**Product**
A through-hole rotary hydraulic cylinder that works the power chuck of a 6 inch CNC lathe. It turns with the spindle. Its oil connections stand still.

**Who needs it**
Machine shops that run bar work on their own lathes and pay for their own repairs. They want full bar capacity and short repair stops.

**Performance**
- Clear bore 46 mm, stroke 15 mm
- Push 36.2 kN and pull 31.3 kN at 4 MPa
- 7,000 rpm continuous, balanced to G2.5
- Grip holds while the spindle runs down after an oil failure
- Oil that warms in a closed chamber is let off at 6 MPa
- Leak to tank at most 3 L/min at 3 MPa and 50 °C
- No oil outside the unit, running or standing, with oil up to 60 °C

**Room and mass**
- At most 190 mm wide, 140 mm below the axis, and 250 mm long including travel
- At most 15 kg, so that one fitter can lift it

**Must fit**
- Spindle adapter: 100 mm h7 spigot, twelve M10 threads on 130 mm
- Draw tube: M55 x 2, 30 mm long, with 50 mm pilot
- Coolant collector at the rear: four M5 on 98 mm
- Stroke-sensing ring on the moving tube: M52 x 1.5
- Two hoses, 3/8 pipe thread, from either side; ISO VG32 oil
- Drain G1, pointing down; the lathe's fork holds a 49 mm round there against turning

**Repair**
- Bearings and the rotating oil joint are replaced from behind, with the cylinder still bolted to the spindle

**Business**
- 3,000 a year
- Works cost at most 700 euros
- The maker builds hydraulic workholding. New tooling is limited to 70,000 euros, and precision grinding is the shop's bottleneck.

The designer's answer:

**What the forces ask of the piston**

The bar passes through the middle, so the piston is a ring. A tube with a 46 mm bore needs about 55 mm outside behind the disc. In front it must hold the M55 draw thread, which takes 65 mm.

With a 125 mm piston and two 10 mm guide pins taken off, the areas are 97.4 cm² pushing and 88.0 cm² pulling. At 4 MPa that gives 39.0 and 35.2 kN before friction, against 36.2 and 31.3 kN required. A 120 mm piston gives 35.1 kN pushing, which is too little, and 31.3 kN pulling with nothing left for friction.

Two smaller pistons in tandem would be slimmer. They add at least 28 mm for a second disc and stroke, plus a dividing wall. One piston already takes 222.5 mm over its travel, so the tandem passes 250 mm.

**Keeping the force inside the rotor**

The cylinder body bolts to the adapter, and a distributor shaft closes it from behind. The oil force runs between piston, shaft and body, so the bearings carry only the still housing and its hoses.

At 6 MPa the shaft is pushed off with 6 × 9,896 mm² = 59 kN, or 7.4 kN for each of eight M8 screws. These sit on a 140 mm circle in a wall from 125 to 156 mm diameter, which leaves 3.5 mm inside and 4 mm outside each thread.

The body is 7075-T6, forged as a cup. Beside an M8 hole 7.5 mm of the wall is left, so the hoop stress there at 6 MPa is about 6 × 62.5 / 7.5 = 50 MPa. In steel it would weigh about 3.2 kg more and take the unit past 15 kg. The bores are honed, hard anodised and polished for the seals.

Shaft and piston are 42CrMo4 forgings. The piston cut from 125 mm bar would start at 20 kg and end at about 2 kg, which the cost aim rules out. At the draw thread's relief its tube still has 889 mm², so 39 kN gives 44 MPa.

**Oil across a joint at 29 m/s**

The journal is 79 mm, so its surface runs at π × 0.079 × 7,000/60 = 29 m/s. A rubbing seal won't live there at 4 MPa. The oil crosses through two ring grooves in a close sleeve, and the leak is accepted and collected.

The play is 0.07 mm on diameter and each outer land about 3.9 mm long. At 3 MPa and 18 mPa·s, πDh³p/(12μL) gives about 2.3 L/min. Drag over the lands is about 1.8 N m, which the fork takes at the drain boss.

The leak grows with the cube of the play, so the sleeve's material matters. An aluminium sleeve on a steel shaft, 40 K warmer, would open by another 0.035 mm and leak over three times as much. The sleeve is therefore ductile iron, separate from the aluminium housing. It is also a cheaper repair than the whole housing.

**Two thin bearings**

A bearing sits at each end of the sleeve: 75 x 95 x 10 mm behind and 80 x 100 x 10 mm in front. The step lets everything slide off rearward. The rear one locates the rotor and the front one floats 0.3 mm. Clearance is 25 to 35 µm, because tight seats and warm inner rings use up much of it.

Both seats and the journal are ground in one holding, as are the sleeve's pockets and lands. That spares the grinding shop set-ups and keeps the axes within 0.01 mm.

**Holding the grip when the oil stops**

Each chamber has a pilot-operated lock valve in the shaft's flange. Pressure in one line opens its own valve and pushes a spool that lifts the other valve's ball.

Each valve needs a hole 74 mm deep. Laid along the axis, it would lengthen the unit by over 50 mm, to about 275 mm. Laid radially outside the tube, it makes a rotor of over 200 mm. Laid as a chord 40 mm from the axis, it fits a flange 20 mm thick.

The ball then sits 1.4 mm from the chord's middle, so spinning pulls it almost purely sideways. A 5.5 mm silicon nitride ball weighs 0.28 g and is pulled with 6 N. On its steep 5 mm seat that takes just under 3 N to resist, and the spring gives 5.3 N. A steel ball would need 6.7 N, so this spring would let it roll off its seat.

A small ball valve for each chamber, set by a screw to 6 MPa, lets off warming oil inside the front labyrinth.

**Getting the leak to the tank**

Galleries beside both bearings open through slots into a sump cast under the barrel. Its drain face is 125 mm below the axis. A bolted-on sump would need a flange and a gasket within the same 140 mm.

Labyrinths close both ends. The rear retainer runs in a cover with 0.3 mm of radial gap. In front, a 114.6 mm slinger runs in two lips with a drained groove between them. The shroud over the flange stays dry.

The housing is A356, gravity die cast round one sand core that forms the sump. Milled from solid it would start as a block of nearly 10 kg. High-pressure casting would need a dearer die, and its metal would break up a sand core. Pads on both sides carry both ports; unused ones are plugged. There are no cables, only two hoses and the drain.

**Valve parts, rings and bought parts**

The small valve parts and rings are turned from bar or tube and need no dies. Bearings, balls, dowels, plugs, screws and O-rings are bought. Dowels let cover, housing, shaft and body go together in one position only, so the oil holes and drains line up.

**Building it and opening it again**

The piston goes over the guide pins in the body, and the shaft, with its valves fitted, closes the cylinder. Front bearing, sleeve, rear bearing, flinger, cover and retainer follow from behind. The rotor is balanced with eight M6 set screws in two planes; six more sit in the retainer. The housing then slides over the sleeve, and the rear ring clamps it with four M5 screws.

Repair runs the same way backwards while the body stays on the spindle. Two 16 mm holes in the housing let a key reach the flange screws with the housing in place.

A new shaft has to be balanced there too, and the four set screws that face the adapter can't be reached. The retainer's six stand in for them. A shaft whose mass lies an estimated 0.02 mm off its seats is out of balance by 4,668 × 0.02 = 93 g mm. An M6 set screw 12 mm long weighs about 1.9 g. Holes left empty on one side and filled on the other make up for at least 1.9 × 70 = 133 g mm in the flange and 1.9 × 33.5 × 1.73 = 110 g mm in the retainer.

The retainer would bolt on in six positions, and turned it would upset the balance. Before balancing, one of its screw holes and the thread under it in the shaft therefore get a punch mark, and after a bearing change the two go together again.

**Check against the brief**

- Bore 46 mm, stroke 15 mm: met.
- Push and pull: 39.0 and 35.2 kN by area; seal friction to be tested.
- 7,000 rpm: to be tested. The front bearing runs at 90 × 7,000 = 630,000 mm/min, which is high for thin rings; the maker's limit for this cage and oil is needed first.
- Balance G2.5: to be tested on every rotor.
- Grip after oil failure: to be tested.
- Let-off at 6 MPa: set on each valve, to be tested. At full speed it opens earlier, at an estimated 5.3 MPa. That misses the need. A lighter ball and a steeper seat can only narrow the gap, so they must be worked out and the buyer asked before release how early it may open at speed.
- Leak: about 2.3 L/min at nominal play and centred, but missed at the worst place. With 0.076 mm of play and the housing hanging off centre it can reach about 5.3 L/min. Less play is no way out: the tightest pair has 0.058 mm, of which the bearings and fits may take an estimated 0.056 mm. The outer lands must therefore be 7.5 mm long, for 5.3 × 3.9 / 7.5 = 2.8 L/min. That is close to the limit and rests on the estimated 0.056 mm, so it has to be measured on a loose pair hanging off centre; the drag rises to about 2.9 N m, or 2.1 kW at full speed. Whether that heat closes the 0.002 mm left in the tightest pair has to be worked out, then tested.
- No oil outside: missed in one corner. Standing at 4 MPa with 60 °C oil and the largest play, some oil may seep at the rear labyrinth. The slots from the rear gallery to the sump must be widened to carry that flow. A seal groove lies just over 1 mm in front of them, so they can only grow into the length that the longer lands add; their size has to be worked out and tested. Running is to be tested.
- Size: met at 169 mm wide, 125 mm below the axis and 222.5 mm long with travel, or about 230 mm with the longer lands, against 190, 140 and 250 mm.
- Mass: about 13 kg by estimate, 13.5 kg with those lands, within 15 kg; to be weighed.
- Connections: met as drawn. The spigot is 99.98 mm once anodised (h7 allows 99.965 to 100), with twelve M10 on 130 mm. The piston has M55 x 2, 30 mm long, with its 50 mm pilot, and M52 x 1.5; the rear ring four M5 on 98 mm. Both sides have 3/8 ports, and the G1 drain points down in a 49 mm round.
- Repair from behind: bearings and sleeve come off rearward, but pulling the front bearing isn't shown. A puller has only 1.5 mm behind it, so a claw that thin has to be worked out for the press fit, or the shaft's collar lengthened. A new shaft goes in from behind too, and is balanced there with the set screws in flange and retainer. By estimate their range is enough; to be tested on a lathe.
- Works cost and tooling: not costed. Forged blanks, one cored casting and bar-turned valve parts serve them. Both sums, against 700 and 70,000 euros, and the grinding hours for 3,000 a year are still to be worked out before release.

One more point is open in the shaft. Its long oil drillings come within 1.4 mm of both tube-seal grooves. How far the drill may wander over 78 mm, and whether the wall then left lasts at the 6 MPa that a closed chamber can reach, must be settled before release.

**Short lands and narrow slots**

The model that follows has neither of these two changes yet. The longer lands lengthen the sleeve by about 7 mm, so the housing's sump, ribs, pads and core have to be drawn anew round it. Both changes hold up its release: any unit may leak.

design.py (build123d, millimetres) builds the pieces and their assembly, and ends with product, the parts list, where each made piece names the folder of its shop programs. Its other words: bodies: what moves as one, the first standing still; joins: how the copies of a body hold; joints: a tree, each at 0 in the pose drawn; holds_by: the pair that keeps a setting, or hand, or load; flexible: thin and springy; stops: copies that meet at the end of a range; followers: pushed along until they touch; springs: their two ends; order: each copy with the way it comes from, and how far; show: about six seconds of the product at work; stands: false if it is held, hung or bolted down; mounted: what a wall, door or bench holds; part_of: the larger machine; yearly: how many are made in a year; spec: the ratings, loads, sizes and flows of such a product; drives: what moves each axis; tools: tool points with their payload; tolerances: datums, sizes and fits that matter, by piece. Part 1 of 2:

FILE: design.py
"""Through-hole rotary hydraulic cylinder for a 6 inch lathe chuck: 46 mm bore, 125 mm piston, 15 mm stroke, 4 MPa, 7000 rpm.

Each round piece has its axis on z and its rear face on z = 0; z runs toward the lathe's spindle, and the sump lies toward -y.
"""
import functools
import math

from build123d import *


# Fits and edges
RUN = 0.05  # play of a sliding or piloting fit
GRIP = 0.01  # a bearing's inner ring is pressed on k5, its outer ring is pushed into JS5
SEAT_LIMITS, POCKET_FIT = (0.002, 0.015), "JS5"  # k5 on the bearing's bore
IN_LINE = 0.01  # zone for the axes of the bearing seats and the oil lands
BREAK, CHAMFER = 0.3, 0.5
M5_SINK_D = 5.5  # the countersink of an open M5 hole
LEAD_ALONG, LEAD_ACROSS = 1.8, 0.65  # 20 degree lead-in where an O-ring enters
GLAND = {1: (0.8, 1.4), 1.5: (1.2, 2), 2: (1.6, 2.7), 2.5: (2.1, 3.2), 3: (2.5, 3.7), 3.5: (2.9, 4.3)}  # O-ring cord: groove's depth and width

# Threads: major diameter, pitch
M4, M5, M6, M8, M10 = (4, 0.7), (5, 0.8), (6, 1), (8, 1.25), (10, 1.5)
PLUG_THREAD, RELIEF_THREAD, VALVE_THREAD, BREATHER_THREAD = (8, 1), (10, 1), (16, 1), (6, 0.75)
PORT_THREAD, DRAIN_THREAD = (16.662, 1.337), (33.249, 2.309)  # Rp 3/8 and G1 pipe threads
DRAW_THREAD, TAIL_THREAD = (55, 2), (52, 1.5)  # for the draw tube and for a stroke-sensing ring
CAP_HEAD = {4: (7, 3), 5: (8.5, 4), 8: (13, 6)}  # ISO 4762: head and key

# Rear ring
RING_D, RING_BORE, RING_T = 116, 91, 10
RING_SCREW_CIRCLE, RING_SCREW_L = 105, 20
RING_SCREW_HOLE, RING_SCREW_SINK_D, RING_SCREW_SINK = 5.5, 9, 5.3
COLLECTOR_CIRCLE = 98  # four M5 for the coolant collector

# Housing
HOUSING_L = 102
LIP_BORE, LIP_T = 91.4, 4  # the inner lip that the ring screws clamp
STOCK = 2  # cast on wherever the housing is machined
BARREL_D, BARREL_ROOT_D, BARREL_BLEND = 121.5, 128, 4
SHOULDER, SHOULDER_R, SHOULDER_LAP = 61, 3, 2.5  # ribs and pads run into the shoulder by the lap
SHROUD_D, SHROUD_END_D = 169, 167
PARTING = SHOULDER + SHOULDER_R
SHROUD_BORE = 160  # the shroud is dry: it guards the flange, and the key holes open into it
GUTTER_D, GUTTER_FROM, GUTTER_W = 121, 60, 5.5  # takes the oil that the slinger throws, and opens into the sump
LABYRINTH_LIP, CATCH_W, CATCH_DRAIN_D, CATCH_DRAINS = 2, 4, 3, (-8, 0, 8)  # two unbroken lips round the slinger; the groove between them drains to the sump
SUMP_BACK, SUMP_KNEE, SUMP_FRONT, SUMP_WALL = 5, 37, 99, 5
SUMP_HEEL_R, SUMP_KNEE_R, SUMP_FLOOR_R = 95, 116.5, 117.5
SUMP_W, SUMP_TAPER, SUMP_DRAFT, SUMP_FRONT_DRAFT = 128, 6, 4, 2  # width at the axis and parting; degrees
SUMP_ROUND, SUMP_EDGE, SUMP_CROWN, SUMP_ROOT = 8, 6.5, 60, 12
ROOM_FROM, WINDOW_W, WINDOW_TO, BRIDGE_FROM, BRIDGE_TO, BRIDGE_D = 48, 48, 64, 21.5, 51, 126  # the sump's room and its two windows
DRAIN_BOSS_D, DRAIN_FACE = 49, 125
PAD_W, PAD_H, PAD_R = 139, 48, 9  # the machined faces
PAD_KNEE_W, PAD_KNEE_H, PAD_ROOT_W, PAD_ROOT_H = 151, 66, 158, 70
PAD_KNEE_ACROSS, PAD_KNEE_UP, PAD_CROWN_ACROSS, PAD_CROWN_UP = 17, 15, 55, 40
RIB_ANGLES = (20, 40, 60, 120)  # to each side of the breather
RIB_FOOT_R, RIB_KNEE_R, RIB_TIP_R, RIB_KNEE, RIB_NOSE = 56, 74.5, 83.5, 18, 10
RIB_T, RIB_ROOT_T, RIB_EDGE = 6, 8.4, 2.8
WEB_ANGLE, WEB_UNDER = 3.5, 1.5  # a web fills the cleft between a pad and the rib beside it
BLEND, SMALL_BLEND = 3, 2
ACCESS_D, ACCESS_CIRCLE, ACCESS_ANGLE = 16, 147, 30
PORT_FACE, PORT_OFFSET, PORT_SPOT_D = 74, 17, 22
PORT_TAPPED, PORT_DRILLED, PORT_CORE, PORT_HOLE = 12, 14.5, 15, 5
PORT_RECESS_D, PORT_RECESS_W, PORT_RECESS_RAMP = 115, 5.4, 1.4  # lets the sleeve's O-rings pass a port's edge
PORT_PLUG_L, PORT_PLUG_KEY = 10, 8
BREATHER_Z, BREATHER_FACE, BREATHER_SPOT_D, BREATHER_AF, BREATHER_HEAD = 18.5, 60.5, 14, 10, 2.5
BREATHER_L, BREATHER_BORE = 3, 3
PLATE_H, PLATE_T, PLATE_Y, PLATE_Z = 34, 0.8, 60, 33
PLATE_L, PLATE_R = 40, 2
CAP_D, CAP_T, CAP_L = 20, 2.5, 8  # the red shipping plugs keep dirt out and hold no pressure; they give way to the hoses' taper fittings

# Bearings 61815 and 61816, open: the rear one locates the rotor, the front one floats
REAR_BEARING, FRONT_BEARING, BEARING_W = (75, 95, 31), (80, 100, 33), 10  # bore, outside, balls
BEARING_BALL, BEARING_GAP, BEARING_FLOAT = 5, 3, 0.3
BEARING_CLEARANCE = (25, 35)  # micrometres, the low end of C3: the seats and the warmer inner rings take up most of it
REAR_SEAT, FRONT_SEAT = REAR_BEARING[0] + GRIP, FRONT_BEARING[0] + GRIP
REAR_POCKET, FRONT_POCKET = REAR_BEARING[1], FRONT_BEARING[1]

# Clocking pins ISO 8734: one sets cover and housing on the sleeve, with their drains at the sump; one sets the shaft on the body, with the oil holes in line
DOWEL_D, DOWEL_L, DOWEL_SEAT, DOWEL_DEPTH, DOWEL_HOLE, SLEEVE_DOWEL_ANGLE, BODY_DOWEL_ANGLE = 4, 16, 8.5, 9.5, 4.3, 70, 305
DOWEL_GRIP = 0.01  # m6 in a reamed H7 hole

# Sleeve
SLEEVE_D, SLEEVE_PLAY, JOURNAL_D, WEB = 114, 0.15, 79, 35
SLEEVE_L = WEB + 2 * BEARING_W
JOURNAL_PLAY = 0.07
JOURNAL_LIMITS, LAND_LIMITS = (-0.002, 0.006), (-0.006, 0.004)  # the journal and the sleeve's three lands set the drain flow, and are gauged on every piece
SLEEVE_VENT_D, SLEEVE_VENT_W = 111.6, 3.5  # air passes round this groove from the sump to the breather
SPILL_W, SPILL_UNDER = 4.5, 4  # a gallery beside each bearing, this much under its outside
OIL_PITCH, OIL_W, INNER_OIL_W, MIDDLE_LAND, OIL_DEPTH, OIL_FEED = 12, 5, 6.5, 4.5, 2.5, 4.5
SLEEVE_SEAL_PITCH, SLEEVE_CORD = 11.4, 2
SPILL_SLOT_W, SPILL_SLOT_DEPTH, SPILL_Z, SPILL_ENDS = 6, 18, 10.5, (7.5, 20)  # two slots lead from each gallery to the sump
BASIN_D, BASIN_CIRCLE, BASIN_ANGLES, BASIN_Z, BASIN_W = 64, 44, (225, 315), 8, 6  # two basins deepen the rear gallery toward its slots, so that the oil runs off by its weight when the rotor stands
NOTCH_R, NOTCH_DEPTH = 57.5, 6  # two notches lead from the cover's drain slots to the sump
SLEEVE_TAPPED = 8.7

# Sleeve cover and flinger
COVER_BORE = 85.6
COVER_FLANGE, COVER_POCKET_D, COVER_POCKET = 4, 91, 2.5
COVER_CATCH_D, COVER_CATCH_Z, COVER_CATCH_W = 88.4, 6.5, 5  # collecting groove
COVER_DRAIN_D, COVER_SLOT_W, COVER_SLOT_OFFSET, COVER_SLOT = 3, 16, 13, 2.5
FLINGER_D, FLINGER_HUB_D, FLINGER_T, FLINGER_RIM_T = 89, 81.5, 2, 1.2

# Retainer
RETAINER_D, RETAINER_BORE, RECESS_D, RECESS, RECESS_CHAMFER = 85, 53, 75, 4, 1
RETAINER_CIRCLE, RETAINER_PHASE, RETAINER_SINK_D, RETAINER_SINK = 63, 25, 7.5, 4.3
RETAINER_HOLE, RETAINER_SCREW_L, RETAINER_NIP = 4.5, 16, 0.4  # the nip is left over the shaft's end, so that the bearing is clamped
THROW_W, THROW_DEPTH, THROW_PITCH = 1.5, 1, 3  # oil-throwing grooves

# Distributor shaft
ROTOR_D, CYLINDER_D, TUBE_D = 156, 125, 55
SHAFT_NOSE, COLLAR_D, COLLAR_L, FLANGE_T = 5, 86, 1.5, 20
SLINGER_D, SLINGER_L = 114.6, 10  # a step that throws off the front bearing's oil and runs in the housing's labyrinth
SPIGOT_L, SPIGOT_PLAY, SPIGOT_CORD, SPIGOT_SEAL = 10, 0.04, 2, 7.2  # ground with the bearing seats; 0.01 of play once the body is anodised
SHAFT_TAPPED, TUBE_CORD, TUBE_SEALS = 8.6, 2.5, (23, 69)
BODY_SCREW_CIRCLE, BODY_SCREW_ANGLES, BODY_SCREW_L = 140, (15, 75, 105, 165, 195, 255, 285, 345), 25
BODY_SCREW_HOLE, BODY_SCREW_SINK_D, BODY_SCREW_SINK = 9, 14, 8.3
DRILLING_R, LINE_D, DRILLING_D, DRILLING_PAST = 34, 6, 5, 3  # the two lines before the lock valves, and the drillings behind them
PLUG_L, PLUG_KEY, PLUG_TAPPED, PLUG_PROUD = 8, 4, 7.5, 2.5  # a taper plug binds with its head out of the thread,
PLUG_WELL_D, PLUG_WELL = 8.5, 4.5  # so each sits in a well
INLET_X, PILOT_X, PILOT_FACE = 11, DRILLING_R, 68  # where the two lines meet a lock valve; the mouth of the pilot drilling
VALVE_Y, VALVE_FACE, VALVE_SPOT_D, VALVE_TAPPED, VALVE_BORE, VALVE_STEP, VALVE_TAIL_BORE, VALVE_FLOOR = 40, 58, 17, 11, 14, 6, 10, -16
VALVE_LEAD, VALVE_SEAL_D = 30, 12.6  # degrees of lead-in for the retainer's O-ring; the recess of the face seal on the step. No O-ring passes a port
OUTLET_OFFSET, OUTLET_FACE, OUTLET_L, OUTLET_SPOT_D = 4, 65, 57, 7
EXPANDER_D, EXPANDER_L, EXPANDER_BALL, EXPANDER_GRIP = 6, 6.5, 5, 0.05
TRANSFER_R, TRANSFER_SEAL_D, TRANSFER_CORD = 68.5, 9, 1.5
RELIEF_X, RELIEF_TAPPED, RELIEF_FLOOR, RELIEF_FEED = -28, 8, 20, 4  # they vent inside the labyrinth
PIN_D, PIN_L, PIN_R, PIN_SEAT, PIN_PLAY, PIN_END_PLAY, PIN_CORD = 10, 40, 47, 6, 0.15, 0.5, 1.5  # guide pins ISO 8734

# The assembled rotor is balanced to G2.5 in two planes, flange and mounting face, by changing set screws for longer or shorter ones
TRIM_CIRCLE, TRIM_PHASE, TRIM_TAPPED, TRIM_SCREW_L, TRIM_SUNK = 140, 20, 14, 8, 1
RETAINER_TRIM_CIRCLE = 67  # six more in the retainer: with the flange's four they balance a new shaft from behind

# Piston
BORE, TAIL_D, TAIL_OUT = 46, 50, 36
TAIL_PLAIN, TAIL_THREAD_L, TAIL_RELIEF_D, TAIL_RELIEF_W, TAIL_L = 3, 10, 49.7, 3, 50  # a ring on the thread's shoulder stays 1 clear of the retainer at full stroke
STROKE, PISTON_T, PISTON_PLAY, PISTON_CORD, HUB_D, HUB = 15, 13, 0.15, 3.5, 80, 1  # the hub is the stop, and lets oil reach the whole face
ROD_D, ROD_PLAY, ROD_CORD = 65, 0.1, 3
TUBE_ROOT_R, ROD_ROOT_R, ROOT_CLEAR = 1.2, 4, 1.25  # the fillets at the disc; the bores' chamfers are so many times as large, and the hub lands flat
DRAW_THREAD_L, DRAW_RELIEF_D, DRAW_RELIEF_W, DRAW_PILOT_D, DRAW_PILOT_L = 30, 55.5, 4, 50, 10  # draw tube M55 x 2 with its 50 H8 pilot

# Cylinder body: hard anodising closes its bores by 0.03, for which the plays leave room, and which with m6 is the pins' press
FLOOR_T, MOUNT_D, MOUNT_L = 25, 100 - RUN, 4  # 100 h7 once anodised: the spigot for the spindle's adapter
MOUNT_CIRCLE, MOUNT_COUNT, MOUNT_PHASE, MOUNT_TAPPED, MOUNT_DRILLED = 130, 12, 5, 20, 22.5
BODY_TAPPED, ROD_SEAL_Z, SLANT = 15.5, 48, 45
BALANCE_ANGLE, BALANCE_DEPTH = 335, 31  # a dry hole makes up for the two chambers' unlike oil ways

# Lock valve, from its inner end
# At 7000 rpm the silicon nitride ball and half its spring pull sideways with 6 N; the steep seat needs 2.9 N against that, and the spring gives 5.3.
# The hollow spool is thrown back with 21 N, and opens the valve at 0.55 MPa.
LOCK_L, LOCK_TAIL_D, LOCK_TAIL_L, LOCK_NECK_L, LOCK_NECK_PLAY, LOCK_WAIST_D, LOCK_CORD = 52, 8, 20, 3, 0.2, 11.6, 1
LOCK_BALL, LOCK_GUIDE, LOCK_SEAT_D, LOCK_SEAT, LOCK_PORT, LOCK_OUTLET = 5.5, 5.6, 5, 16.5, 3, 14.5
SPOOL_D, SPOOL_PLAY, SPOOL_FLOOR, SPOOL_TRAVEL, SPOOL_HEAD, SPOOL_CUP_D, SPOOL_CUP = 9, 0.02, 27.5, 3, 8, 7, 6.5
SPOOL_PIN_D, SPOOL_TIP, SPOOL_GROOVE_D, SPOOL_GROOVE_W, SPOOL_GROOVE_PITCH = 2.5, 18.5, 8.6, 1, 3
SPRING_PIN_D, SPRING_PIN_L, SPRING_PIN_WALL, SPRING_PIN_Z = 2, 8, 0.4, 2.5
SPRING_PLATE_T, SPRING_PLATE_HOLE = 1.5, 3
LOCK_SPRING_D, LOCK_WIRE, LOCK_COILS, LOCK_FREE = 5.2, 0.5, 6, 13.8  # the ball lifts at 0.27 MPa
VALVE_RETAINER_THREAD_L, VALVE_RETAINER_SEAL, VALVE_RETAINER_CORD, VALVE_RETAINER_STEM_D = 10, 3, 1.5, 6  # its stem is the spool's stop
VALVE_RETAINER_KEY, VALVE_RETAINER_SOCKET, CHIP_ROOM = 8, 6, 1.5

# Relief valve, from its outer end; its nose seats on the floor of its hole, round a face seal
RELIEF_SUNK, RELIEF_THREAD_L, RELIEF_NOSE_D, RELIEF_SEAL_D, RELIEF_CORD, RELIEF_SLOT_W, RELIEF_SLOT = 0.3, 6, 8.7, 7, 1, 1.5, 1.2
RELIEF_SEAT, RELIEF_SEAT_D, RELIEF_BALL, RELIEF_SCREW_L, RELIEF_SCREW_SUNK, RELIEF_VENT = 17, 3, 3.5, 5, 1.2, 1.5
RELIEF_SPRING_D, RELIEF_WIRE, RELIEF_COILS, RELIEF_FREE = 4, 0.8, 6, 10.6  # opens at 6 MPa standing and at 5.3 MPa at full speed, when the oil there has 4.2

ROTOR_TURN = 45

# Stations along the axis, from the rear ring's outer face
HOUSING_AT = RING_T
SLEEVE_AT = HOUSING_AT + LIP_T + COVER_FLANGE
SHAFT_AT = SLEEVE_AT - SHAFT_NOSE
JOURNAL_Z = SHAFT_NOSE + BEARING_W
COLLAR_Z = SHAFT_NOSE + SLEEVE_L
SLINGER_Z = COLLAR_Z + COLLAR_L
FLANGE_Z = SLINGER_Z + SLINGER_L
JOINT_Z = FLANGE_Z + FLANGE_T
SHAFT_L = JOINT_Z + SPIGOT_L
BODY_AT = SHAFT_AT + JOINT_Z
CHAMBER_L = SPIGOT_L + PISTON_T + STROKE
BODY_L = CHAMBER_L + FLOOR_T + MOUNT_L
DISC_Z = TAIL_OUT + SHAFT_AT + SHAFT_L
PISTON_L = TAIL_OUT + BODY_AT + BODY_L
RETAINER_L = RECESS + SLEEVE_AT - FLINGER_T
PUSH_AT, PULL_AT = (SLEEVE_AT + (SLEEVE_L + way * OIL_PITCH) / 2 for way in (-1, 1))  # the port nearer the spindle pulls
VALVE_Z = FLANGE_Z + FLANGE_T / 2
OUTLET_Z = VALVE_Z + OUTLET_OFFSET
LOCK_X = VALVE_STEP - LOCK_TAIL_L
CATCH_Z = GUTTER_FROM + GUTTER_W + LABYRINTH_LIP + CATCH_W / 2  # in the housing
SHROUD_FLOOR = CATCH_Z + CATCH_W / 2 + LABYRINTH_LIP
AXIS_HEIGHT = SHROUD_D / 2


def tan(degrees):
    return math.tan(math.radians(degrees))


def on_circle(diameter, angles):
    return [(diameter / 2 * math.cos(math.radians(a)), diameter / 2 * math.sin(math.radians(a))) for a in angles]


def nested(ball, rim):
    """How far a ball's centre stands from a rim of that diameter in which it sits."""
    return math.sqrt(ball**2 - rim**2) / 2


# Hole patterns
RING_SCREWS = on_circle(RING_SCREW_CIRCLE, range(0, 360, 90))
COLLECTOR_HOLES = on_circle(COLLECTOR_CIRCLE, range(45, 360, 90))
RETAINER_SCREWS = on_circle(RETAINER_CIRCLE, range(RETAINER_PHASE, 360, 60))
FITTING_HOLES = on_circle(RETAINER_CIRCLE, range(RETAINER_PHASE + 30, 360, 60))
BODY_SCREWS = on_circle(BODY_SCREW_CIRCLE, BODY_SCREW_ANGLES)
MOUNT_HOLES = on_circle(MOUNT_CIRCLE, range(MOUNT_PHASE, 360, 360 // MOUNT_COUNT))
GUIDE_PINS = on_circle(2 * PIN_R, (0, 180))
SLEEVE_DOWEL, BODY_DOWEL = on_circle(RING_SCREW_CIRCLE, [SLEEVE_DOWEL_ANGLE]), on_circle(BODY_SCREW_CIRCLE, [BODY_DOWEL_ANGLE])
FLANGE_TRIMS, BODY_TRIMS = (on_circle(TRIM_CIRCLE, range(phase, 360, 90)) for phase in (0, TRIM_PHASE))
RETAINER_TRIMS = on_circle(RETAINER_TRIM_CIRCLE, range(RETAINER_PHASE + 15, 360, 60))  # midway between the screws and the fitting holes
ACCESS_HOLES = on_circle(ACCESS_CIRCLE, (90 - ACCESS_ANGLE, 90 + ACCESS_ANGLE))
PORTS = [(-PORT_OFFSET, PUSH_AT - HOUSING_AT), (PORT_OFFSET, PULL_AT - HOUSING_AT)]  # y and z, in each pad
SPILL_SLOTS = [[(side * x, z) for x in SPILL_ENDS] for z in (SPILL_Z, SLEEVE_L - SPILL_Z) for side in (-1, 1)]
BASINS = on_circle(BASIN_CIRCLE, BASIN_ANGLES)
NOTCHES = [(side * COVER_SLOT_OFFSET, -math.sqrt(NOTCH_R**2 - COVER_SLOT_OFFSET**2)) for side in (-1, 1)]
INLET_Y, PUSH_Z, PULL_Z = math.sqrt(DRILLING_R**2 - INLET_X**2), PUSH_AT - SHAFT_AT, PULL_AT - SHAFT_AT
DRILLINGS = {(1, 0, 0): (PILOT_X, 0, PUSH_Z), (0, 1, 0): (INLET_X, INLET_Y, PULL_Z),  # by the way that its hole in the journal looks:
             (-1, 0, 0): (-PILOT_X, 0, PULL_Z), (0, -1, 0): (-INLET_X, -INLET_Y, PUSH_Z)}  # each line feeds one lock valve and pilots the other
DRILLING_SPOTS, LINE_L = [(x, y) for x, y, _ in DRILLINGS.values()], SHAFT_L - PUSH_Z + DRILLING_PAST  # all four equally deep, for balance
TRANSFER = (-math.sqrt(TRANSFER_R**2 - VALVE_Y**2), VALVE_Y)  # to the front chamber, through the body's wall
BALANCE = on_circle(2 * TRANSFER_R, [BALANCE_ANGLE])[0]
RELIEFS = [(RELIEF_X, VALVE_Y), (-RELIEF_X, -VALVE_Y)]  # of the front and of the rear chamber
REAR, FRONT = (0, 0, -1), (0, 0, 1)
LEAD_IN, LEAD_OUT = (LEAD_ACROSS, LEAD_ALONG), (LEAD_ALONG, LEAD_ACROSS)


def contours(outside, inside):
    """Both sides of a turned piece as (diameter, z) from rear to front. A corner's third value is its chamfer: one size, or (before, after)."""
    ring = [*outside, *((*c[:2], *(s[::-1] if isinstance(s, tuple) else s for s in c[2:])) for c in inside[::-1])]
    points = [Vector(c[0] / 2, c[1]) for c in ring]
    sides = [], []
    for k, (corner, here) in enumerate(zip(ring, points)):
        cut = [here]
        if len(corner) > 2:
            sizes = corner[2] if isinstance(corner[2], tuple) else (corner[2], corner[2])
            cut = [here + (to - here).normalized() * size for to, size in zip((points[k - 1], points[(k + 1) % len(ring)]), sizes)]
        sides[k >= len(outside)].extend((2 * p.X, p.Y) for p in cut)
    return sides[0], sides[1][::-1]


def half_section(outside, inside, outer=(), inner=(), roots=()):
    """The sketch that is turned about z, with its outer and inner grooves as (root diameter, middle, width) and its fillets as (diameter, z, radius)."""
    skin, bore = contours(outside, inside)
    with BuildSketch(Plane.XZ) as sketch:
        Polygon(*[(d / 2, z) for d, z in skin + bore[::-1]], align=None)
        for d, z, radius in roots:
            fillet(corners_at(sketch, (d / 2, z)), radius)
        for grooves, side in ((outer, Align.MIN), (inner, Align.MAX)):
            for root, middle, width in grooves:
                with Locations((root / 2, middle)):
                    Rectangle(root, width, align=(side, Align.CENTER), mode=Mode.SUBTRACT)
    return sketch.sketch


def outer_gland(bore, middle, cord):
    return bore - 2 * GLAND[cord][0], middle, GLAND[cord][1]


def inner_gland(rod, middle, cord):
    return rod + 2 * GLAND[cord][0], middle, GLAND[cord][1]


def mouths(points, out):
    """Places on a face that looks toward out."""
    return [Plane(origin=p, z_dir=out).location for p in points]


def level(spots, z, out):
    return mouths([(x, y, z) for x, y in spots], out)


def drilled_for(thread, depth):
    """How deep the tap drill goes."""
    return depth + 1.5 * thread[1] + 0.3


def tapped_hole(thread, depth, drilled=None):
    Hole(thread[0] / 2, depth)
    Hole((thread[0] - thread[1]) / 2, drilled or drilled_for(thread, depth))


def plug_hole():
    Hole(PLUG_WELL_D / 2, PLUG_WELL)
    tapped_hole(PLUG_THREAD, PLUG_WELL + PLUG_TAPPED)


def spot_face(diameter, height=20):
    Cylinder(diameter / 2, height, align=(Align.CENTER, Align.CENTER, Align.MIN), mode=Mode.SUBTRACT)


def corners_at(sketch, *places):
    return [v for v in sketch.vertices() if any((Vector(v) - Vector(p)).length < 1e-6 for p in places)]


# ---- Housing ----


def barrel():
    """The barrel round the sleeve and the shroud over the rotor's flange."""
    root, corner = (BARREL_ROOT_D / 2, SHOULDER), (SHROUD_D / 2 + 0.1, SHOULDER)
    with BuildPart() as part:
        with BuildSketch(Plane.XZ) as sketch:
            Polygon((0, -STOCK), (BARREL_D / 2, -STOCK), root, corner, (SHROUD_END_D / 2, HOUSING_L + STOCK), (0, HOUSING_L + STOCK), align=None)
            fillet(corners_at(sketch, root), BARREL_BLEND)
            fillet(corners_at(sketch, corner), SHOULDER_R - 0.1)
        revolve(axis=Axis.Z)
    return part.part


def pads():
    """Both port pads, which swell from their faces toward the shroud."""
    views = ((Plane.XZ, PAD_W, PAD_KNEE_W, PAD_ROOT_W, PAD_KNEE_ACROSS, PAD_CROWN_ACROSS, Mode.ADD), (Plane.YZ, PAD_H, PAD_KNEE_H, PAD_ROOT_H, PAD_KNEE_UP, PAD_CROWN_UP, Mode.INTERSECT))
    with BuildPart() as part:
        for plane, face, swell, root, knee, crown, mode in views:
            half = [((face - (swell - face) * STOCK / knee) / 2, -STOCK), (swell / 2, knee), (root / 2, SHOULDER + SHOULDER_LAP)]
            with BuildSketch(plane) as sketch:
                Polygon(*half, *[(-x, z) for x, z in half[::-1]], align=None)
                fillet(corners_at(sketch, (swell / 2, knee), (-swell / 2, knee)), crown)
            extrude(amount=SHROUD_D, both=True, mode=mode)
        fillet([e for e in part.edges() if abs(e.center().X) > PAD_W / 3 and abs(e.center().Y) > PAD_H / 3], PAD_R)
    return part.part


def sump(wall=0):
    """The sump, whose floor falls toward the drain; with a wall, the room inside it."""
    heel, knee, crown, toe = (SUMP_HEEL_R - wall / 2, SUMP_BACK + wall), (SUMP_KNEE_R - wall, SUMP_KNEE + wall / 4), (SUMP_FLOOR_R - wall, PARTING), (SUMP_KNEE_R - wall, SUMP_FRONT - wall)
    widest, start = SUMP_W / 2 - wall, ROOM_FROM if wall else SUMP_ROOT
    with BuildPart() as part:
        with BuildSketch(Plane.XZ) as floor:
            Polygon((0, heel[1]), heel, knee, crown, toe, (0, toe[1]), align=None)
            fillet(corners_at(floor, heel, knee, toe), SUMP_ROUND - wall * 0.7)
            fillet(corners_at(floor, crown), SUMP_CROWN)
        revolve(axis=Axis.Z)
        with BuildSketch(Plane.XZ) as side:
            Polygon((widest - PARTING * tan(SUMP_DRAFT), 0), (widest, PARTING), (widest - (HOUSING_L - PARTING) * tan(SUMP_FRONT_DRAFT), HOUSING_L), (-SUMP_W, HOUSING_L), (-SUMP_W, 0), align=None)
            fillet(corners_at(side, (widest, PARTING)), SUMP_CROWN)
        extrude(amount=DRAIN_FACE, dir=(-tan(SUMP_TAPER), -1, 0), mode=Mode.INTERSECT)
        mirror(about=Plane.YZ, mode=Mode.INTERSECT)
        split(bisect_by=Plane.XZ.offset(start))
        rims = [e for f in part.faces() if abs(f.normal_at().X) > 0.9 for e in f.edges()]
        fillet([e for e in rims if rims.count(e) == 1 and e.center().Y < -start - 1], SUMP_EDGE - wall * 0.7)
    return part.part


def rib():
    knee, end = (RIB_KNEE_R, RIB_KNEE), SHOULDER + SHOULDER_LAP
    with BuildPart() as part:
        with BuildSketch(Plane.XZ) as sketch:
            Polygon((RIB_FOOT_R, 0), knee, (RIB_TIP_R, end), (RIB_FOOT_R, end), align=None)
            fillet(corners_at(sketch, knee), RIB_NOSE)
        extrude(amount=RIB_ROOT_T, both=True)
        with BuildSketch(Plane.YZ):
            Polygon((-RIB_T / 2, -STOCK), (RIB_T / 2, -STOCK), (RIB_ROOT_T / 2, PARTING), (-RIB_ROOT_T / 2, PARTING), align=None)
        extrude(amount=SHROUD_D, mode=Mode.INTERSECT)
        fillet([e for e in part.edges() if abs(e.center().Y) > 1 and e.center().X > RIB_FOOT_R + 1 and e.center().Z < SHOULDER], RIB_EDGE)
    return part.part


def drain_boss():
    with BuildPart() as part:
        with BuildSketch(Plane.XZ.offset(DRAIN_FACE + STOCK)), Locations((0, PARTING)):
            Circle(DRAIN_BOSS_D / 2)
        extrude(amount=SUMP_HEEL_R - DRAIN_FACE)
        for way in (-1, 1):
            split(bisect_by=Plane(origin=(0, -DRAIN_FACE - STOCK, PARTING), z_dir=(0, 1, way * tan(SUMP_FRONT_DRAFT))))
    return part.part


@functools.cache
def housing_skin():
    """The casting's outside, with its machining stock."""
    ribs = [[Rot(0, 0, 90 + side * angle) * rib() for side in (-1, 1)] for angle in RIB_ANGLES]
    with BuildPart() as part:
        add(barrel())
        for shapes, radius in (([pads()], BLEND), ([sump()], BLEND), ([drain_boss()], SMALL_BLEND), (ribs[0], SMALL_BLEND), (ribs[1], SMALL_BLEND)):
            before = part.part
            add(shapes)
            fillet([e for e in new_edges(before, *shapes, combined=part.part) if e.center().Z > -STOCK / 2], radius)
        webs = [Rot(0, 0, 90 + side * angle) * Pos(-WEB_UNDER, 0, 0) * rib() for side in (-1, 1) for angle in (RIB_ANGLES[2] + WEB_ANGLE, RIB_ANGLES[3] - WEB_ANGLE)]
        add(webs)
        add(ribs[2] + ribs[3])  # the ribs beside the pads run into them without a blend
    return part.part


@functools.cache
def sump_room():
    """The sump's room, open to both ends of the sleeve and walled off from the shroud"""
    # the core's edges along the shroud's wall are drawn without their radius
    with BuildPart() as wall:
        with BuildSketch():
            Circle(BRIDGE_D / 2)
        extrude(amount=WINDOW_TO)
        with BuildSketch(Plane.XZ):
            for start, end in ((0, BRIDGE_FROM), (BRIDGE_TO, WINDOW_TO)):
                with Locations((0, (start + end) / 2)):
                    RectangleRounded(WINDOW_W, end - start, BLEND)
        extrude(amount=BRIDGE_D, mode=Mode.SUBTRACT)
        with BuildSketch(Plane.XY.offset(WINDOW_TO)):
            Circle(SHROUD_D / 2)
        extrude(amount=HOUSING_L - WINDOW_TO)
    with BuildPart() as room:
        add(sump(SUMP_WALL))
        add(wall.part, mode=Mode.SUBTRACT)
        fillet([e for e in room.edges() if abs(e.center().Y + ROOM_FROM) < 1e-3 and abs(e.center().X) > ROOM_FROM - SUMP_WALL * 2 and abs((e % 0.5).Z) > 0.9], SMALL_BLEND)
    return room.part


LABYRINTH_D = SLEEVE_D + 2 * LEAD_ACROSS  # the sleeve's O-rings pass it
RIGHT_PORTS, LEFT_PORTS = (mouths([(side * PORT_FACE, y, z) for y, z in PORTS], (side, 0, 0)) for side in (1, -1))
HOUSING_OUTSIDE = [(2 * DRAIN_FACE, 0), (2 * DRAIN_FACE, HOUSING_L)]
PORT_RECESSES = [[(SLEEVE_D, z - PORT_RECESS_W / 2 - PORT_RECESS_RAMP), (PORT_RECESS_D, z - PORT_RECESS_W / 2), (PORT_RECESS_D, z + PORT_RECESS_W / 2), (SLEEVE_D, z + PORT_RECESS_W / 2 + PORT_RECESS_RAMP)] for _, z in PORTS]
HOUSING_INSIDE = [(LIP_BORE, 0, BREAK), (LIP_BORE, LIP_T, CHAMFER), (SLEEVE_D, LIP_T), *PORT_RECESSES[0], *PORT_RECESSES[1], (SLEEVE_D, BRIDGE_TO - LEAD_ALONG), (LABYRINTH_D, BRIDGE_TO),
                  (LABYRINTH_D, SHROUD_FLOOR, CHAMFER), (SHROUD_BORE, SHROUD_FLOOR), (SHROUD_BORE, HOUSING_L, CHAMFER)]
HOUSING_GROOVES = [(GUTTER_D, GUTTER_FROM + GUTTER_W / 2, GUTTER_W), (GUTTER_D, CATCH_Z, CATCH_W)]
CATCH_DRAIN_MOUTHS, CATCH_DRAIN_L = [(x, -SHROUD_D / 2, CATCH_Z) for x in CATCH_DRAINS], (SHROUD_D - LABYRINTH_D) / 2


def make_housing():
    with BuildPart() as part:
        add(housing_skin())
        add(sump_room(), mode=Mode.SUBTRACT)
        blank = [(3 * DRAIN_FACE, z) for _, z in HOUSING_OUTSIDE]
        revolve(half_section(blank, HOUSING_INSIDE, inner=HOUSING_GROOVES), axis=Axis.Z, mode=Mode.INTERSECT)
        with Locations(*mouths([(0, -DRAIN_FACE, PARTING)], (0, -1, 0))):
            spot_face(2 * DRAIN_BOSS_D)
            Hole(DRAIN_THREAD[0] / 2, DRAIN_FACE - SUMP_HEEL_R)
        with Locations(*level(RING_SCREWS, 0, REAR)):
            Hole(RING_SCREW_HOLE / 2, LIP_T + 1)
        with Locations(*level(SLEEVE_DOWEL, 0, REAR)):
            Hole(DOWEL_HOLE / 2, LIP_T + 1)
        with Locations(*level(ACCESS_HOLES, 0, REAR)):
            Hole(ACCESS_D / 2, SHROUD_FLOOR + 1)
        with Locations(*mouths(CATCH_DRAIN_MOUTHS, (0, -1, 0))):
            Hole(CATCH_DRAIN_D / 2, CATCH_DRAIN_L)
        with Locations(*RIGHT_PORTS, *LEFT_PORTS):
            spot_face(PORT_SPOT_D)
            Hole(PORT_THREAD[0] / 2, PORT_TAPPED)
            Hole(PORT_CORE / 2, PORT_DRILLED)
            Hole(PORT_HOLE / 2, PORT_FACE / 2)
        with Locations(*mouths([(0, BREATHER_FACE, BREATHER_Z)], (0, 1, 0))):
            spot_face(BREATHER_SPOT_D)
            Hole(BREATHER_THREAD[0] / 2, BREATHER_FACE / 4)
    return part.part


def make_nameplate():
    with BuildPart() as part:
        with BuildSketch():
            RectangleRounded(PLATE_L, PLATE_H, PLATE_R)
        extrude(amount=PLATE_T)
    return part.part


# ---- The still rings and the sleeve ----

RING_OUTSIDE = [(RING_D, 0, 0.4), (RING_D, RING_T, BREAK)]
RING_INSIDE = [(RING_BORE, 0, 0.2), (RING_BORE, RING_T, BREAK)]


def make_rear_ring():
    with BuildPart() as part:
        revolve(half_section(RING_OUTSIDE, RING_INSIDE), axis=Axis.Z)
        with Locations(*level(RING_SCREWS, 0, REAR)):
            CounterBoreHole(RING_SCREW_HOLE / 2, RING_SCREW_SINK_D / 2, RING_SCREW_SINK)
        with Locations(*level(COLLECTOR_HOLES, 0, REAR)):
            CounterSinkHole(M5[0] / 2, M5_SINK_D / 2, counter_sink_angle=90)
    return part.part


COVER_L = SLEEVE_AT
COVER_OUTSIDE = [(RING_BORE - RUN, 0, BREAK), (RING_BORE - RUN, COVER_L - COVER_FLANGE), (SLEEVE_D - SLEEVE_PLAY, COVER_L - COVER_FLANGE, CHAMFER), (SLEEVE_D - SLEEVE_PLAY, COVER_L, BREAK)]
COVER_INSIDE = [(COVER_BORE, 0, 0.2), (COVER_BORE, COVER_L - COVER_POCKET, BREAK), (COVER_POCKET_D, COVER_L - COVER_POCKET), (COVER_POCKET_D, COVER_L, BREAK)]
COVER_GROOVES = [(COVER_CATCH_D, COVER_CATCH_Z, COVER_CATCH_W)]
COVER_DRAIN = (0, (COVER_DRAIN_D - COVER_CATCH_D) / 2)


def make_sleeve_cover():
    with BuildPart() as part:
        revolve(half_section(COVER_OUTSIDE, COVER_INSIDE, inner=COVER_GROOVES), axis=Axis.Z)
        with Locations(*level(RING_SCREWS, 0, REAR)):
            Hole(RING_SCREW_HOLE / 2)
        with Locations(*level(SLEEVE_DOWEL, 0, REAR)):
            Hole(DOWEL_HOLE / 2)
        with BuildSketch(Plane.XY.offset(COVER_L)), Locations(COVER_DRAIN):  # drains the collecting groove
            Circle(COVER_DRAIN_D / 2)
        extrude(amount=COVER_CATCH_Z + COVER_CATCH_W / 2 - CHAMFER - COVER_L, mode=Mode.SUBTRACT)
        with BuildSketch(Plane.XY.offset(COVER_L)), Locations((0, -SLEEVE_D / 2)), GridLocations(2 * COVER_SLOT_OFFSET, 0, 2, 1):  # drain the flinger's pocket
            Rectangle(COVER_SLOT_W, SLEEVE_D / 2)
        extrude(amount=-COVER_SLOT, mode=Mode.SUBTRACT)
    return part.part


OIL_GROOVES_Z = PUSH_AT - SLEEVE_AT, PULL_AT - SLEEVE_AT
SLEEVE_SEALS = [SLEEVE_L / 2 + k * SLEEVE_SEAL_PITCH for k in (-1, 0, 1)]
SLEEVE_OUTSIDE = [(SLEEVE_D - SLEEVE_PLAY, 0, CHAMFER), (SLEEVE_D - SLEEVE_PLAY, SLEEVE_L, CHAMFER)]
FRONT_SHOULDER = BEARING_W + WEB - BEARING_FLOAT
SLEEVE_INSIDE = [(REAR_POCKET, 0, CHAMFER), (REAR_POCKET, BEARING_W), (REAR_BEARING[1] - SPILL_UNDER, BEARING_W), (REAR_BEARING[1] - SPILL_UNDER, BEARING_W + SPILL_W),
                 (JOURNAL_D, BEARING_W + SPILL_W, BREAK), (JOURNAL_D, BEARING_W + WEB - SPILL_W, CHAMFER), (FRONT_BEARING[1] - SPILL_UNDER, BEARING_W + WEB - SPILL_W),
                 (FRONT_BEARING[1] - SPILL_UNDER, FRONT_SHOULDER), (FRONT_POCKET, FRONT_SHOULDER), (FRONT_POCKET, SLEEVE_L, CHAMFER)]
SLEEVE_GLANDS = [outer_gland(SLEEVE_D, z, SLEEVE_CORD) for z in SLEEVE_SEALS]
SLEEVE_VENT = (SLEEVE_VENT_D, BEARING_W + SLEEVE_VENT_W / 2, SLEEVE_VENT_W)
SLEEVE_OUTER_OIL = [(SLEEVE_D - 2 * OIL_DEPTH, z, OIL_W) for z in OIL_GROOVES_Z]
SLEEVE_INNER_OIL = [(JOURNAL_D + 2 * OIL_DEPTH, (SLEEVE_L + k * (MIDDLE_LAND + INNER_OIL_W)) / 2, INNER_OIL_W) for k in (-1, 1)]


def make_sleeve():
    with BuildPart() as part:
        revolve(half_section(SLEEVE_OUTSIDE, SLEEVE_INSIDE, [SLEEVE_VENT, *SLEEVE_GLANDS, *SLEEVE_OUTER_OIL], SLEEVE_INNER_OIL), axis=Axis.Z)
        with Locations(*level(RING_SCREWS, 0, REAR)):
            tapped_hole(M5, SLEEVE_TAPPED)
        with Locations(*level(SLEEVE_DOWEL, 0, REAR)):
            Hole(DOWEL_D / 2, DOWEL_DEPTH)
        with Locations(*mouths([(0, 0, z) for z in OIL_GROOVES_Z], (1, 0, 0))):
            Hole(OIL_FEED / 2)
        with BuildSketch(Plane.XY.offset(BASIN_Z)), Locations(*BASINS):
            Circle(BASIN_D / 2)
        extrude(amount=BASIN_W, mode=Mode.SUBTRACT)
        with BuildSketch(Plane.XZ.offset(SLEEVE_D / 2)):
            for start, end in SPILL_SLOTS:
                SlotCenterPoint((Vector(start) + Vector(end)) / 2, end, SPILL_SLOT_W)
        extrude(amount=-SPILL_SLOT_DEPTH, mode=Mode.SUBTRACT)
        with Locations(*level(NOTCHES, 0, REAR)):
            Hole(COVER_SLOT_W / 2, NOTCH_DEPTH)
    return part.part


# ---- The rotor ----

RETAINER_SEAT = RECESS + SHAFT_AT - RETAINER_NIP
RETAINER_OUTSIDE = [(RETAINER_D, 0, BREAK), (RETAINER_D, RETAINER_L, BREAK)]
RETAINER_INSIDE = [(RECESS_D, 0, RECESS_CHAMFER), (RECESS_D, RECESS), (RETAINER_BORE, RECESS, CHAMFER), (RETAINER_BORE, RETAINER_SEAT, CHAMFER),
                   (REAR_SEAT + RUN, RETAINER_SEAT), (REAR_SEAT + RUN, RETAINER_L, BREAK)]
RETAINER_THROWS = [(RETAINER_D - 2 * THROW_DEPTH, RECESS + COVER_CATCH_Z + way * THROW_PITCH / 2, THROW_W) for way in (-1, 1)]


def make_retainer():
    with BuildPart() as part:
        revolve(half_section(RETAINER_OUTSIDE, RETAINER_INSIDE, RETAINER_THROWS), axis=Axis.Z)
        with Locations(*level(RETAINER_SCREWS, RECESS, REAR)):
            CounterBoreHole(RETAINER_HOLE / 2, RETAINER_SINK_D / 2, RETAINER_SINK)
        with Locations(*level(RETAINER_TRIMS, RECESS, REAR)):
            Hole(M6[0] / 2)
        with Locations(*level(FITTING_HOLES, RECESS, REAR)):  # M5, for the lathe builder's fittings
            CounterSinkHole(M5[0] / 2, M5_SINK_D / 2, counter_sink_angle=90)
    return part.part


FLINGER_OUTSIDE = [(FLINGER_D, 0), (FLINGER_D, FLINGER_RIM_T, 0.2), (FLINGER_HUB_D, FLINGER_RIM_T), (FLINGER_HUB_D, FLINGER_T)]
FLINGER_INSIDE = [(REAR_SEAT + RUN, 0), (REAR_SEAT + RUN, FLINGER_T, BREAK)]


def make_flinger():
    with BuildPart() as part:
        revolve(half_section(FLINGER_OUTSIDE, FLINGER_INSIDE), axis=Axis.Z)
    return part.part


SHAFT_OUTSIDE = [(REAR_SEAT, 0, CHAMFER), (REAR_SEAT, JOURNAL_Z), (JOURNAL_D - JOURNAL_PLAY, JOURNAL_Z, BREAK), (JOURNAL_D - JOURNAL_PLAY, JOURNAL_Z + WEB - CHAMFER),
                 (FRONT_SEAT, JOURNAL_Z + WEB), (FRONT_SEAT, COLLAR_Z), (COLLAR_D, COLLAR_Z, BREAK), (COLLAR_D, SLINGER_Z), (SLINGER_D, SLINGER_Z, BREAK), (SLINGER_D, FLANGE_Z, CHAMFER),
                 (ROTOR_D, FLANGE_Z, BREAK), (ROTOR_D, JOINT_Z, BREAK), (CYLINDER_D - SPIGOT_PLAY, JOINT_Z), (CYLINDER_D - SPIGOT_PLAY, SHAFT_L, CHAMFER)]
SHAFT_INSIDE = [(TUBE_D, 0, CHAMFER), (TUBE_D, SHAFT_L, ROOT_CLEAR * TUBE_ROOT_R)]
SLINGER_THROW = (SLINGER_D - 2 * THROW_DEPTH, HOUSING_AT + CATCH_Z - SHAFT_AT, THROW_W)
SPIGOT_GLAND = outer_gland(CYLINDER_D, JOINT_Z + SPIGOT_SEAL, SPIGOT_CORD)
TUBE_GLANDS = [inner_gland(TUBE_D, z, TUBE_CORD) for z in TUBE_SEALS]
TRANSFER_SEAL_DEPTH, VALVE_SEAL_DEPTH = GLAND[TRANSFER_CORD][0], GLAND[LOCK_CORD][0]
VALVE_CORE, VALVE_DRILLED = VALVE_THREAD[0] - VALVE_THREAD[1], drilled_for(VALVE_THREAD, VALVE_TAPPED)


def make_distributor_shaft():
    with BuildPart() as part:
        revolve(half_section(SHAFT_OUTSIDE, SHAFT_INSIDE, [SLINGER_THROW, SPIGOT_GLAND], TUBE_GLANDS), axis=Axis.Z)
        with Locations(*level(RETAINER_SCREWS, 0, REAR)):
            tapped_hole(M4, SHAFT_TAPPED)
        with Locations(*level(BODY_SCREWS, FLANGE_Z, REAR)):
            CounterBoreHole(BODY_SCREW_HOLE / 2, BODY_SCREW_SINK_D / 2, BODY_SCREW_SINK)
        with Locations(*level(FLANGE_TRIMS, FLANGE_Z, REAR)):
            tapped_hole(M6, TRIM_TAPPED)
        with Locations(*level(BODY_DOWEL, JOINT_Z, FRONT)):
            Hole(DOWEL_HOLE / 2, DOWEL_DEPTH)
        with Locations(*level(GUIDE_PINS, SHAFT_L, FRONT)):
            Hole((PIN_D + PIN_PLAY) / 2, PIN_SEAT + PIN_END_PLAY)
        for out, (x, y, z) in DRILLINGS.items():  # from the journal, along the stem, into the flange
            with Locations(*level([(x, y)], SHAFT_L, FRONT)):
                plug_hole()
                Hole(LINE_D / 2, LINE_L)
            with Locations(*mouths([(x, y, z)], out)):
                spot_face(OIL_FEED)
        for side in (1, -1):  # the two lock valves lie as chords, each ball at its chord's middle
            with Locations(*mouths([(side * VALVE_FACE, side * VALVE_Y, VALVE_Z)], (side, 0, 0))):
                spot_face(VALVE_SPOT_D)
                tapped_hole(VALVE_THREAD, VALVE_TAPPED)
                Hole(VALVE_SEAL_D / 2, VALVE_FACE - VALVE_STEP + VALVE_SEAL_DEPTH)
                Hole(VALVE_TAIL_BORE / 2, VALVE_FACE - VALVE_FLOOR)
                with Locations((0, 0, -VALVE_DRILLED)):
                    CounterSinkHole(VALVE_BORE / 2, VALVE_CORE / 2, VALVE_FACE - VALVE_STEP - VALVE_DRILLED, 2 * VALVE_LEAD)
            with Locations(*mouths([(side * PILOT_X, side * PILOT_FACE, VALVE_Z)], (0, side, 0))):
                spot_face(PLUG_WELL_D)
                plug_hole()
                Hole(LINE_D / 2, PILOT_FACE)
            with Locations(*mouths([(-side * OUTLET_FACE, side * VALVE_Y, OUTLET_Z)], (-side, 0, 0))):
                spot_face(OUTLET_SPOT_D)
                CounterBoreHole(DRILLING_D / 2, EXPANDER_D / 2, EXPANDER_L, OUTLET_L)
        with Locations(*level(RELIEFS, SLINGER_Z, REAR)):
            tapped_hole(RELIEF_THREAD, RELIEF_TAPPED, RELIEF_FLOOR)
            Hole(RELIEF_FEED / 2, OUTLET_Z - SLINGER_Z)
        with Locations(*level(RELIEFS[1:], SHAFT_L, FRONT)):  # into the rear chamber
            Hole(DRILLING_D / 2, SHAFT_L - OUTLET_Z)
        with Locations(*level([TRANSFER], JOINT_Z, FRONT)):
            Hole(TRANSFER_SEAL_D / 2, TRANSFER_SEAL_DEPTH)
            Hole(DRILLING_D / 2, JOINT_Z - OUTLET_Z)
    return part.part


MOUNT_Z = BODY_L - MOUNT_L
BODY_OUTSIDE = [(ROTOR_D, 0, BREAK), (ROTOR_D, MOUNT_Z, 1), (MOUNT_D, MOUNT_Z), (MOUNT_D, BODY_L, CHAMFER)]
BODY_INSIDE = [(CYLINDER_D, 0, LEAD_IN), (CYLINDER_D, CHAMBER_L), (ROD_D, CHAMBER_L, ROOT_CLEAR * ROD_ROOT_R), (ROD_D, BODY_L, CHAMFER)]
ROD_GLAND = inner_gland(ROD_D, ROD_SEAL_Z, ROD_CORD)
SLANT_RUN = TRANSFER_R - CYLINDER_D / 2
SLANT_END = Vector(*TRANSFER, CHAMBER_L + SLANT_RUN / tan(SLANT))
SLANT_MOUTH = Vector(*TRANSFER) * (CYLINDER_D / 2 / TRANSFER_R) + Vector(0, 0, CHAMBER_L)


def make_cylinder_body():
    with BuildPart() as part:
        revolve(half_section(BODY_OUTSIDE, BODY_INSIDE, inner=[ROD_GLAND]), axis=Axis.Z)
        with Locations(*level(BODY_SCREWS, 0, REAR)):
            tapped_hole(M8, BODY_TAPPED)
        with Locations(*level(MOUNT_HOLES, MOUNT_Z, FRONT)):
            tapped_hole(M10, MOUNT_TAPPED, MOUNT_DRILLED)
        with Locations(*level(BODY_TRIMS, MOUNT_Z, FRONT)):
            tapped_hole(M6, TRIM_TAPPED)
        with Locations(*level(BODY_DOWEL, 0, REAR)):
            Hole(DOWEL_D / 2, DOWEL_DEPTH)
        with Locations(*level(GUIDE_PINS, CHAMBER_L, REAR)):
            Hole(PIN_D / 2, PIN_SEAT)
        with Locations(*level([TRANSFER], 0, REAR)):
            Hole(DRILLING_D / 2, SLANT_END.Z + DRILLING_D / 2)
        with Locations(*level([BALANCE], 0, REAR)):
            Hole(DRILLING_D / 2, BALANCE_DEPTH)
        with Locations(*mouths([SLANT_END], SLANT_MOUTH - SLANT_END)):
            spot_face(OIL_FEED)
    return part.part


DRAW_Z = PISTON_L - DRAW_THREAD_L - DRAW_RELIEF_W

PISTON_OUTSIDE = [(TAIL_D, 0, BREAK), (TAIL_D, TAIL_PLAIN), (TAIL_THREAD[0], TAIL_PLAIN + 1), (TAIL_THREAD[0], TAIL_L), (TUBE_D - RUN, TAIL_L, LEAD_IN), (TUBE_D - RUN, DISC_Z),
                  (HUB_D, DISC_Z), (HUB_D + 2 * HUB, DISC_Z + HUB), (CYLINDER_D - PISTON_PLAY, DISC_Z + HUB, CHAMFER), (CYLINDER_D - PISTON_PLAY, DISC_Z + PISTON_T - HUB, CHAMFER),
                  (HUB_D + 2 * HUB, DISC_Z + PISTON_T - HUB), (HUB_D, DISC_Z + PISTON_T), (ROD_D - ROD_PLAY, DISC_Z + PISTON_T), (ROD_D - ROD_PLAY, PISTON_L, LEAD_OUT)]
PISTON_INSIDE = [(BORE, 0, CHAMFER), (BORE, DRAW_Z - DRAW_PILOT_L), (DRAW_PILOT_D, DRAW_Z - DRAW_PILOT_L), (DRAW_PILOT_D, DRAW_Z, CHAMFER), (DRAW_THREAD[0], DRAW_Z), (DRAW_THREAD[0], PISTON_L, BREAK)]
PISTON_ROOTS = [(TUBE_D - RUN, DISC_Z, TUBE_ROOT_R), (ROD_D - ROD_PLAY, DISC_Z + PISTON_T, ROD_ROOT_R)]
PISTON_GLAND = outer_gland(CYLINDER_D, DISC_Z + PISTON_T / 2, PISTON_CORD)
TAIL_RELIEF = (TAIL_RELIEF_D, TAIL_PLAIN + TAIL_THREAD_L + TAIL_RELIEF_W / 2, TAIL_RELIEF_W)
DRAW_RELIEF = (DRAW_RELIEF_D, DRAW_Z + DRAW_RELIEF_W / 2, DRAW_RELIEF_W)
PIN_GLAND = inner_gland(PIN_D, DISC_Z + PISTON_T / 2, PIN_CORD)


def make_piston():
    with BuildPart() as part:
        revolve(half_section(PISTON_OUTSIDE, PISTON_INSIDE, [PISTON_GLAND, TAIL_RELIEF], [DRAW_RELIEF], PISTON_ROOTS), axis=Axis.Z)
        with Locations(*level(GUIDE_PINS, PIN_GLAND[1], FRONT)):
            Hole((PIN_D + PIN_PLAY) / 2)
            Cylinder(PIN_GLAND[0] / 2, PIN_GLAND[2], mode=Mode.SUBTRACT)
    return part.part


# ---- Valves ----

LOCK_INLET, LOCK_PILOT = INLET_X - LOCK_X, PILOT_X - LOCK_X
LOCK_BALL_Z = LOCK_SEAT - nested(LOCK_BALL, LOCK_SEAT_D)
SPRING_PLATE_Z = SPRING_PIN_Z + SPRING_PIN_D / 2
LOCK_SPRING_Z = SPRING_PLATE_Z + SPRING_PLATE_T
LOCK_SPRING_L = LOCK_BALL_Z - nested(LOCK_BALL, LOCK_SPRING_D - 2 * LOCK_WIRE) - LOCK_SPRING_Z
LOCK_LAND, LOCK_NECK_D = VALVE_BORE - RUN, VALVE_TAIL_BORE - LOCK_NECK_PLAY  # the long land parts the two lines, and passes a fiftieth of what the journal does
LOCK_OUTSIDE = [(LOCK_TAIL_D, 0, BREAK), (LOCK_TAIL_D, LOCK_TAIL_L - LOCK_NECK_L), (LOCK_NECK_D, LOCK_TAIL_L - LOCK_NECK_L, CHAMFER), (LOCK_NECK_D, LOCK_TAIL_L), (LOCK_LAND, LOCK_TAIL_L, (0.2, 0.8)),
                (LOCK_LAND, LOCK_PILOT - LINE_D / 2, BREAK), (LOCK_WAIST_D, LOCK_PILOT - LINE_D / 2), (LOCK_WAIST_D, LOCK_L, 0.2)]
LOCK_INSIDE = [(LOCK_GUIDE, 0, 0.2), (LOCK_GUIDE, LOCK_SEAT), (LOCK_SEAT_D, LOCK_SEAT), (LOCK_SEAT_D, SPOOL_FLOOR), (SPOOL_D, SPOOL_FLOOR), (SPOOL_D, LOCK_L, BREAK)]
LOCK_WAIST = (LOCK_WAIST_D, LOCK_INLET, LINE_D)


def make_lock_valve_housing():
    with BuildPart() as part:
        revolve(half_section(LOCK_OUTSIDE, LOCK_INSIDE, [LOCK_WAIST]), axis=Axis.Z)
        for out in ((1, 0, 0), (0, 1, 0)):
            with Locations(*mouths([(0, 0, z) for z in (LOCK_OUTLET, LOCK_INLET, LOCK_PILOT)], out)):
                Hole(LOCK_PORT / 2)
        with Locations(*mouths([(0, 0, SPRING_PIN_Z)], (1, 0, 0))):
            Hole(SPRING_PIN_D / 2)
    return part.part


SPOOL_PIN_L = SPOOL_FLOOR + SPOOL_TRAVEL - SPOOL_TIP
SPOOL_L = SPOOL_PIN_L + SPOOL_HEAD
SPOOL_OUTSIDE = [(SPOOL_PIN_D, 0, BREAK), (SPOOL_PIN_D, SPOOL_PIN_L, CHAMFER), (SPOOL_D - SPOOL_PLAY, SPOOL_PIN_L, CHAMFER), (SPOOL_D - SPOOL_PLAY, SPOOL_L, 0.2)]
SPOOL_INSIDE = [(0, 0), (0, SPOOL_L - SPOOL_CUP), (SPOOL_CUP_D, SPOOL_L - SPOOL_CUP), (SPOOL_CUP_D, SPOOL_L, 0.2)]
SPOOL_GROOVES = [(SPOOL_GROOVE_D, SPOOL_PIN_L + (SPOOL_HEAD + k * SPOOL_GROOVE_PITCH) / 2, SPOOL_GROOVE_W) for k in (-1, 1)]  # even out the pressure round it


def make_pilot_spool():
    with BuildPart() as part:
        revolve(half_section(SPOOL_OUTSIDE, SPOOL_INSIDE, SPOOL_GROOVES), axis=Axis.Z)
    return part.part


SPRING_PLATE_OUTSIDE = [(LOCK_BALL, 0), (LOCK_BALL, SPRING_PLATE_T, 0.2)]
SPRING_PLATE_INSIDE = [(SPRING_PLATE_HOLE, 0), (SPRING_PLATE_HOLE, SPRING_PLATE_T)]


def make_spring_plate():
    with BuildPart() as part:
        revolve(half_section(SPRING_PLATE_OUTSIDE, SPRING_PLATE_INSIDE), axis=Axis.Z)
    return part.part


SPOOL_STOP = SPOOL_TIP + SPOOL_L - SPOOL_CUP
VALVE_RETAINER_STEM, VALVE_RETAINER_L = LOCK_L - SPOOL_STOP, VALVE_FACE - LOCK_X - SPOOL_STOP
VALVE_RETAINER_NOSE = VALVE_RETAINER_L - VALVE_RETAINER_THREAD_L
VALVE_RETAINER_OUTSIDE = [(VALVE_RETAINER_STEM_D, 0, CHAMFER), (VALVE_RETAINER_STEM_D, VALVE_RETAINER_STEM, 1), (LOCK_LAND, VALVE_RETAINER_STEM, BREAK), (LOCK_LAND, VALVE_RETAINER_NOSE),
                          (VALVE_THREAD[0], VALVE_RETAINER_NOSE + 1), (VALVE_THREAD[0], VALVE_RETAINER_L, 1)]
VALVE_RETAINER_INSIDE = [(0, 0), (0, VALVE_RETAINER_L)]
VALVE_RETAINER_GLAND = outer_gland(VALVE_BORE, VALVE_RETAINER_STEM + VALVE_RETAINER_SEAL, VALVE_RETAINER_CORD)


def hexagon_socket(key, depth, z=0):
    with BuildSketch(Plane.XY.offset(z)) as sketch:
        RegularPolygon(key / 2, 6, major_radius=False)
    extrude(sketch.sketch, amount=-depth, mode=Mode.SUBTRACT)
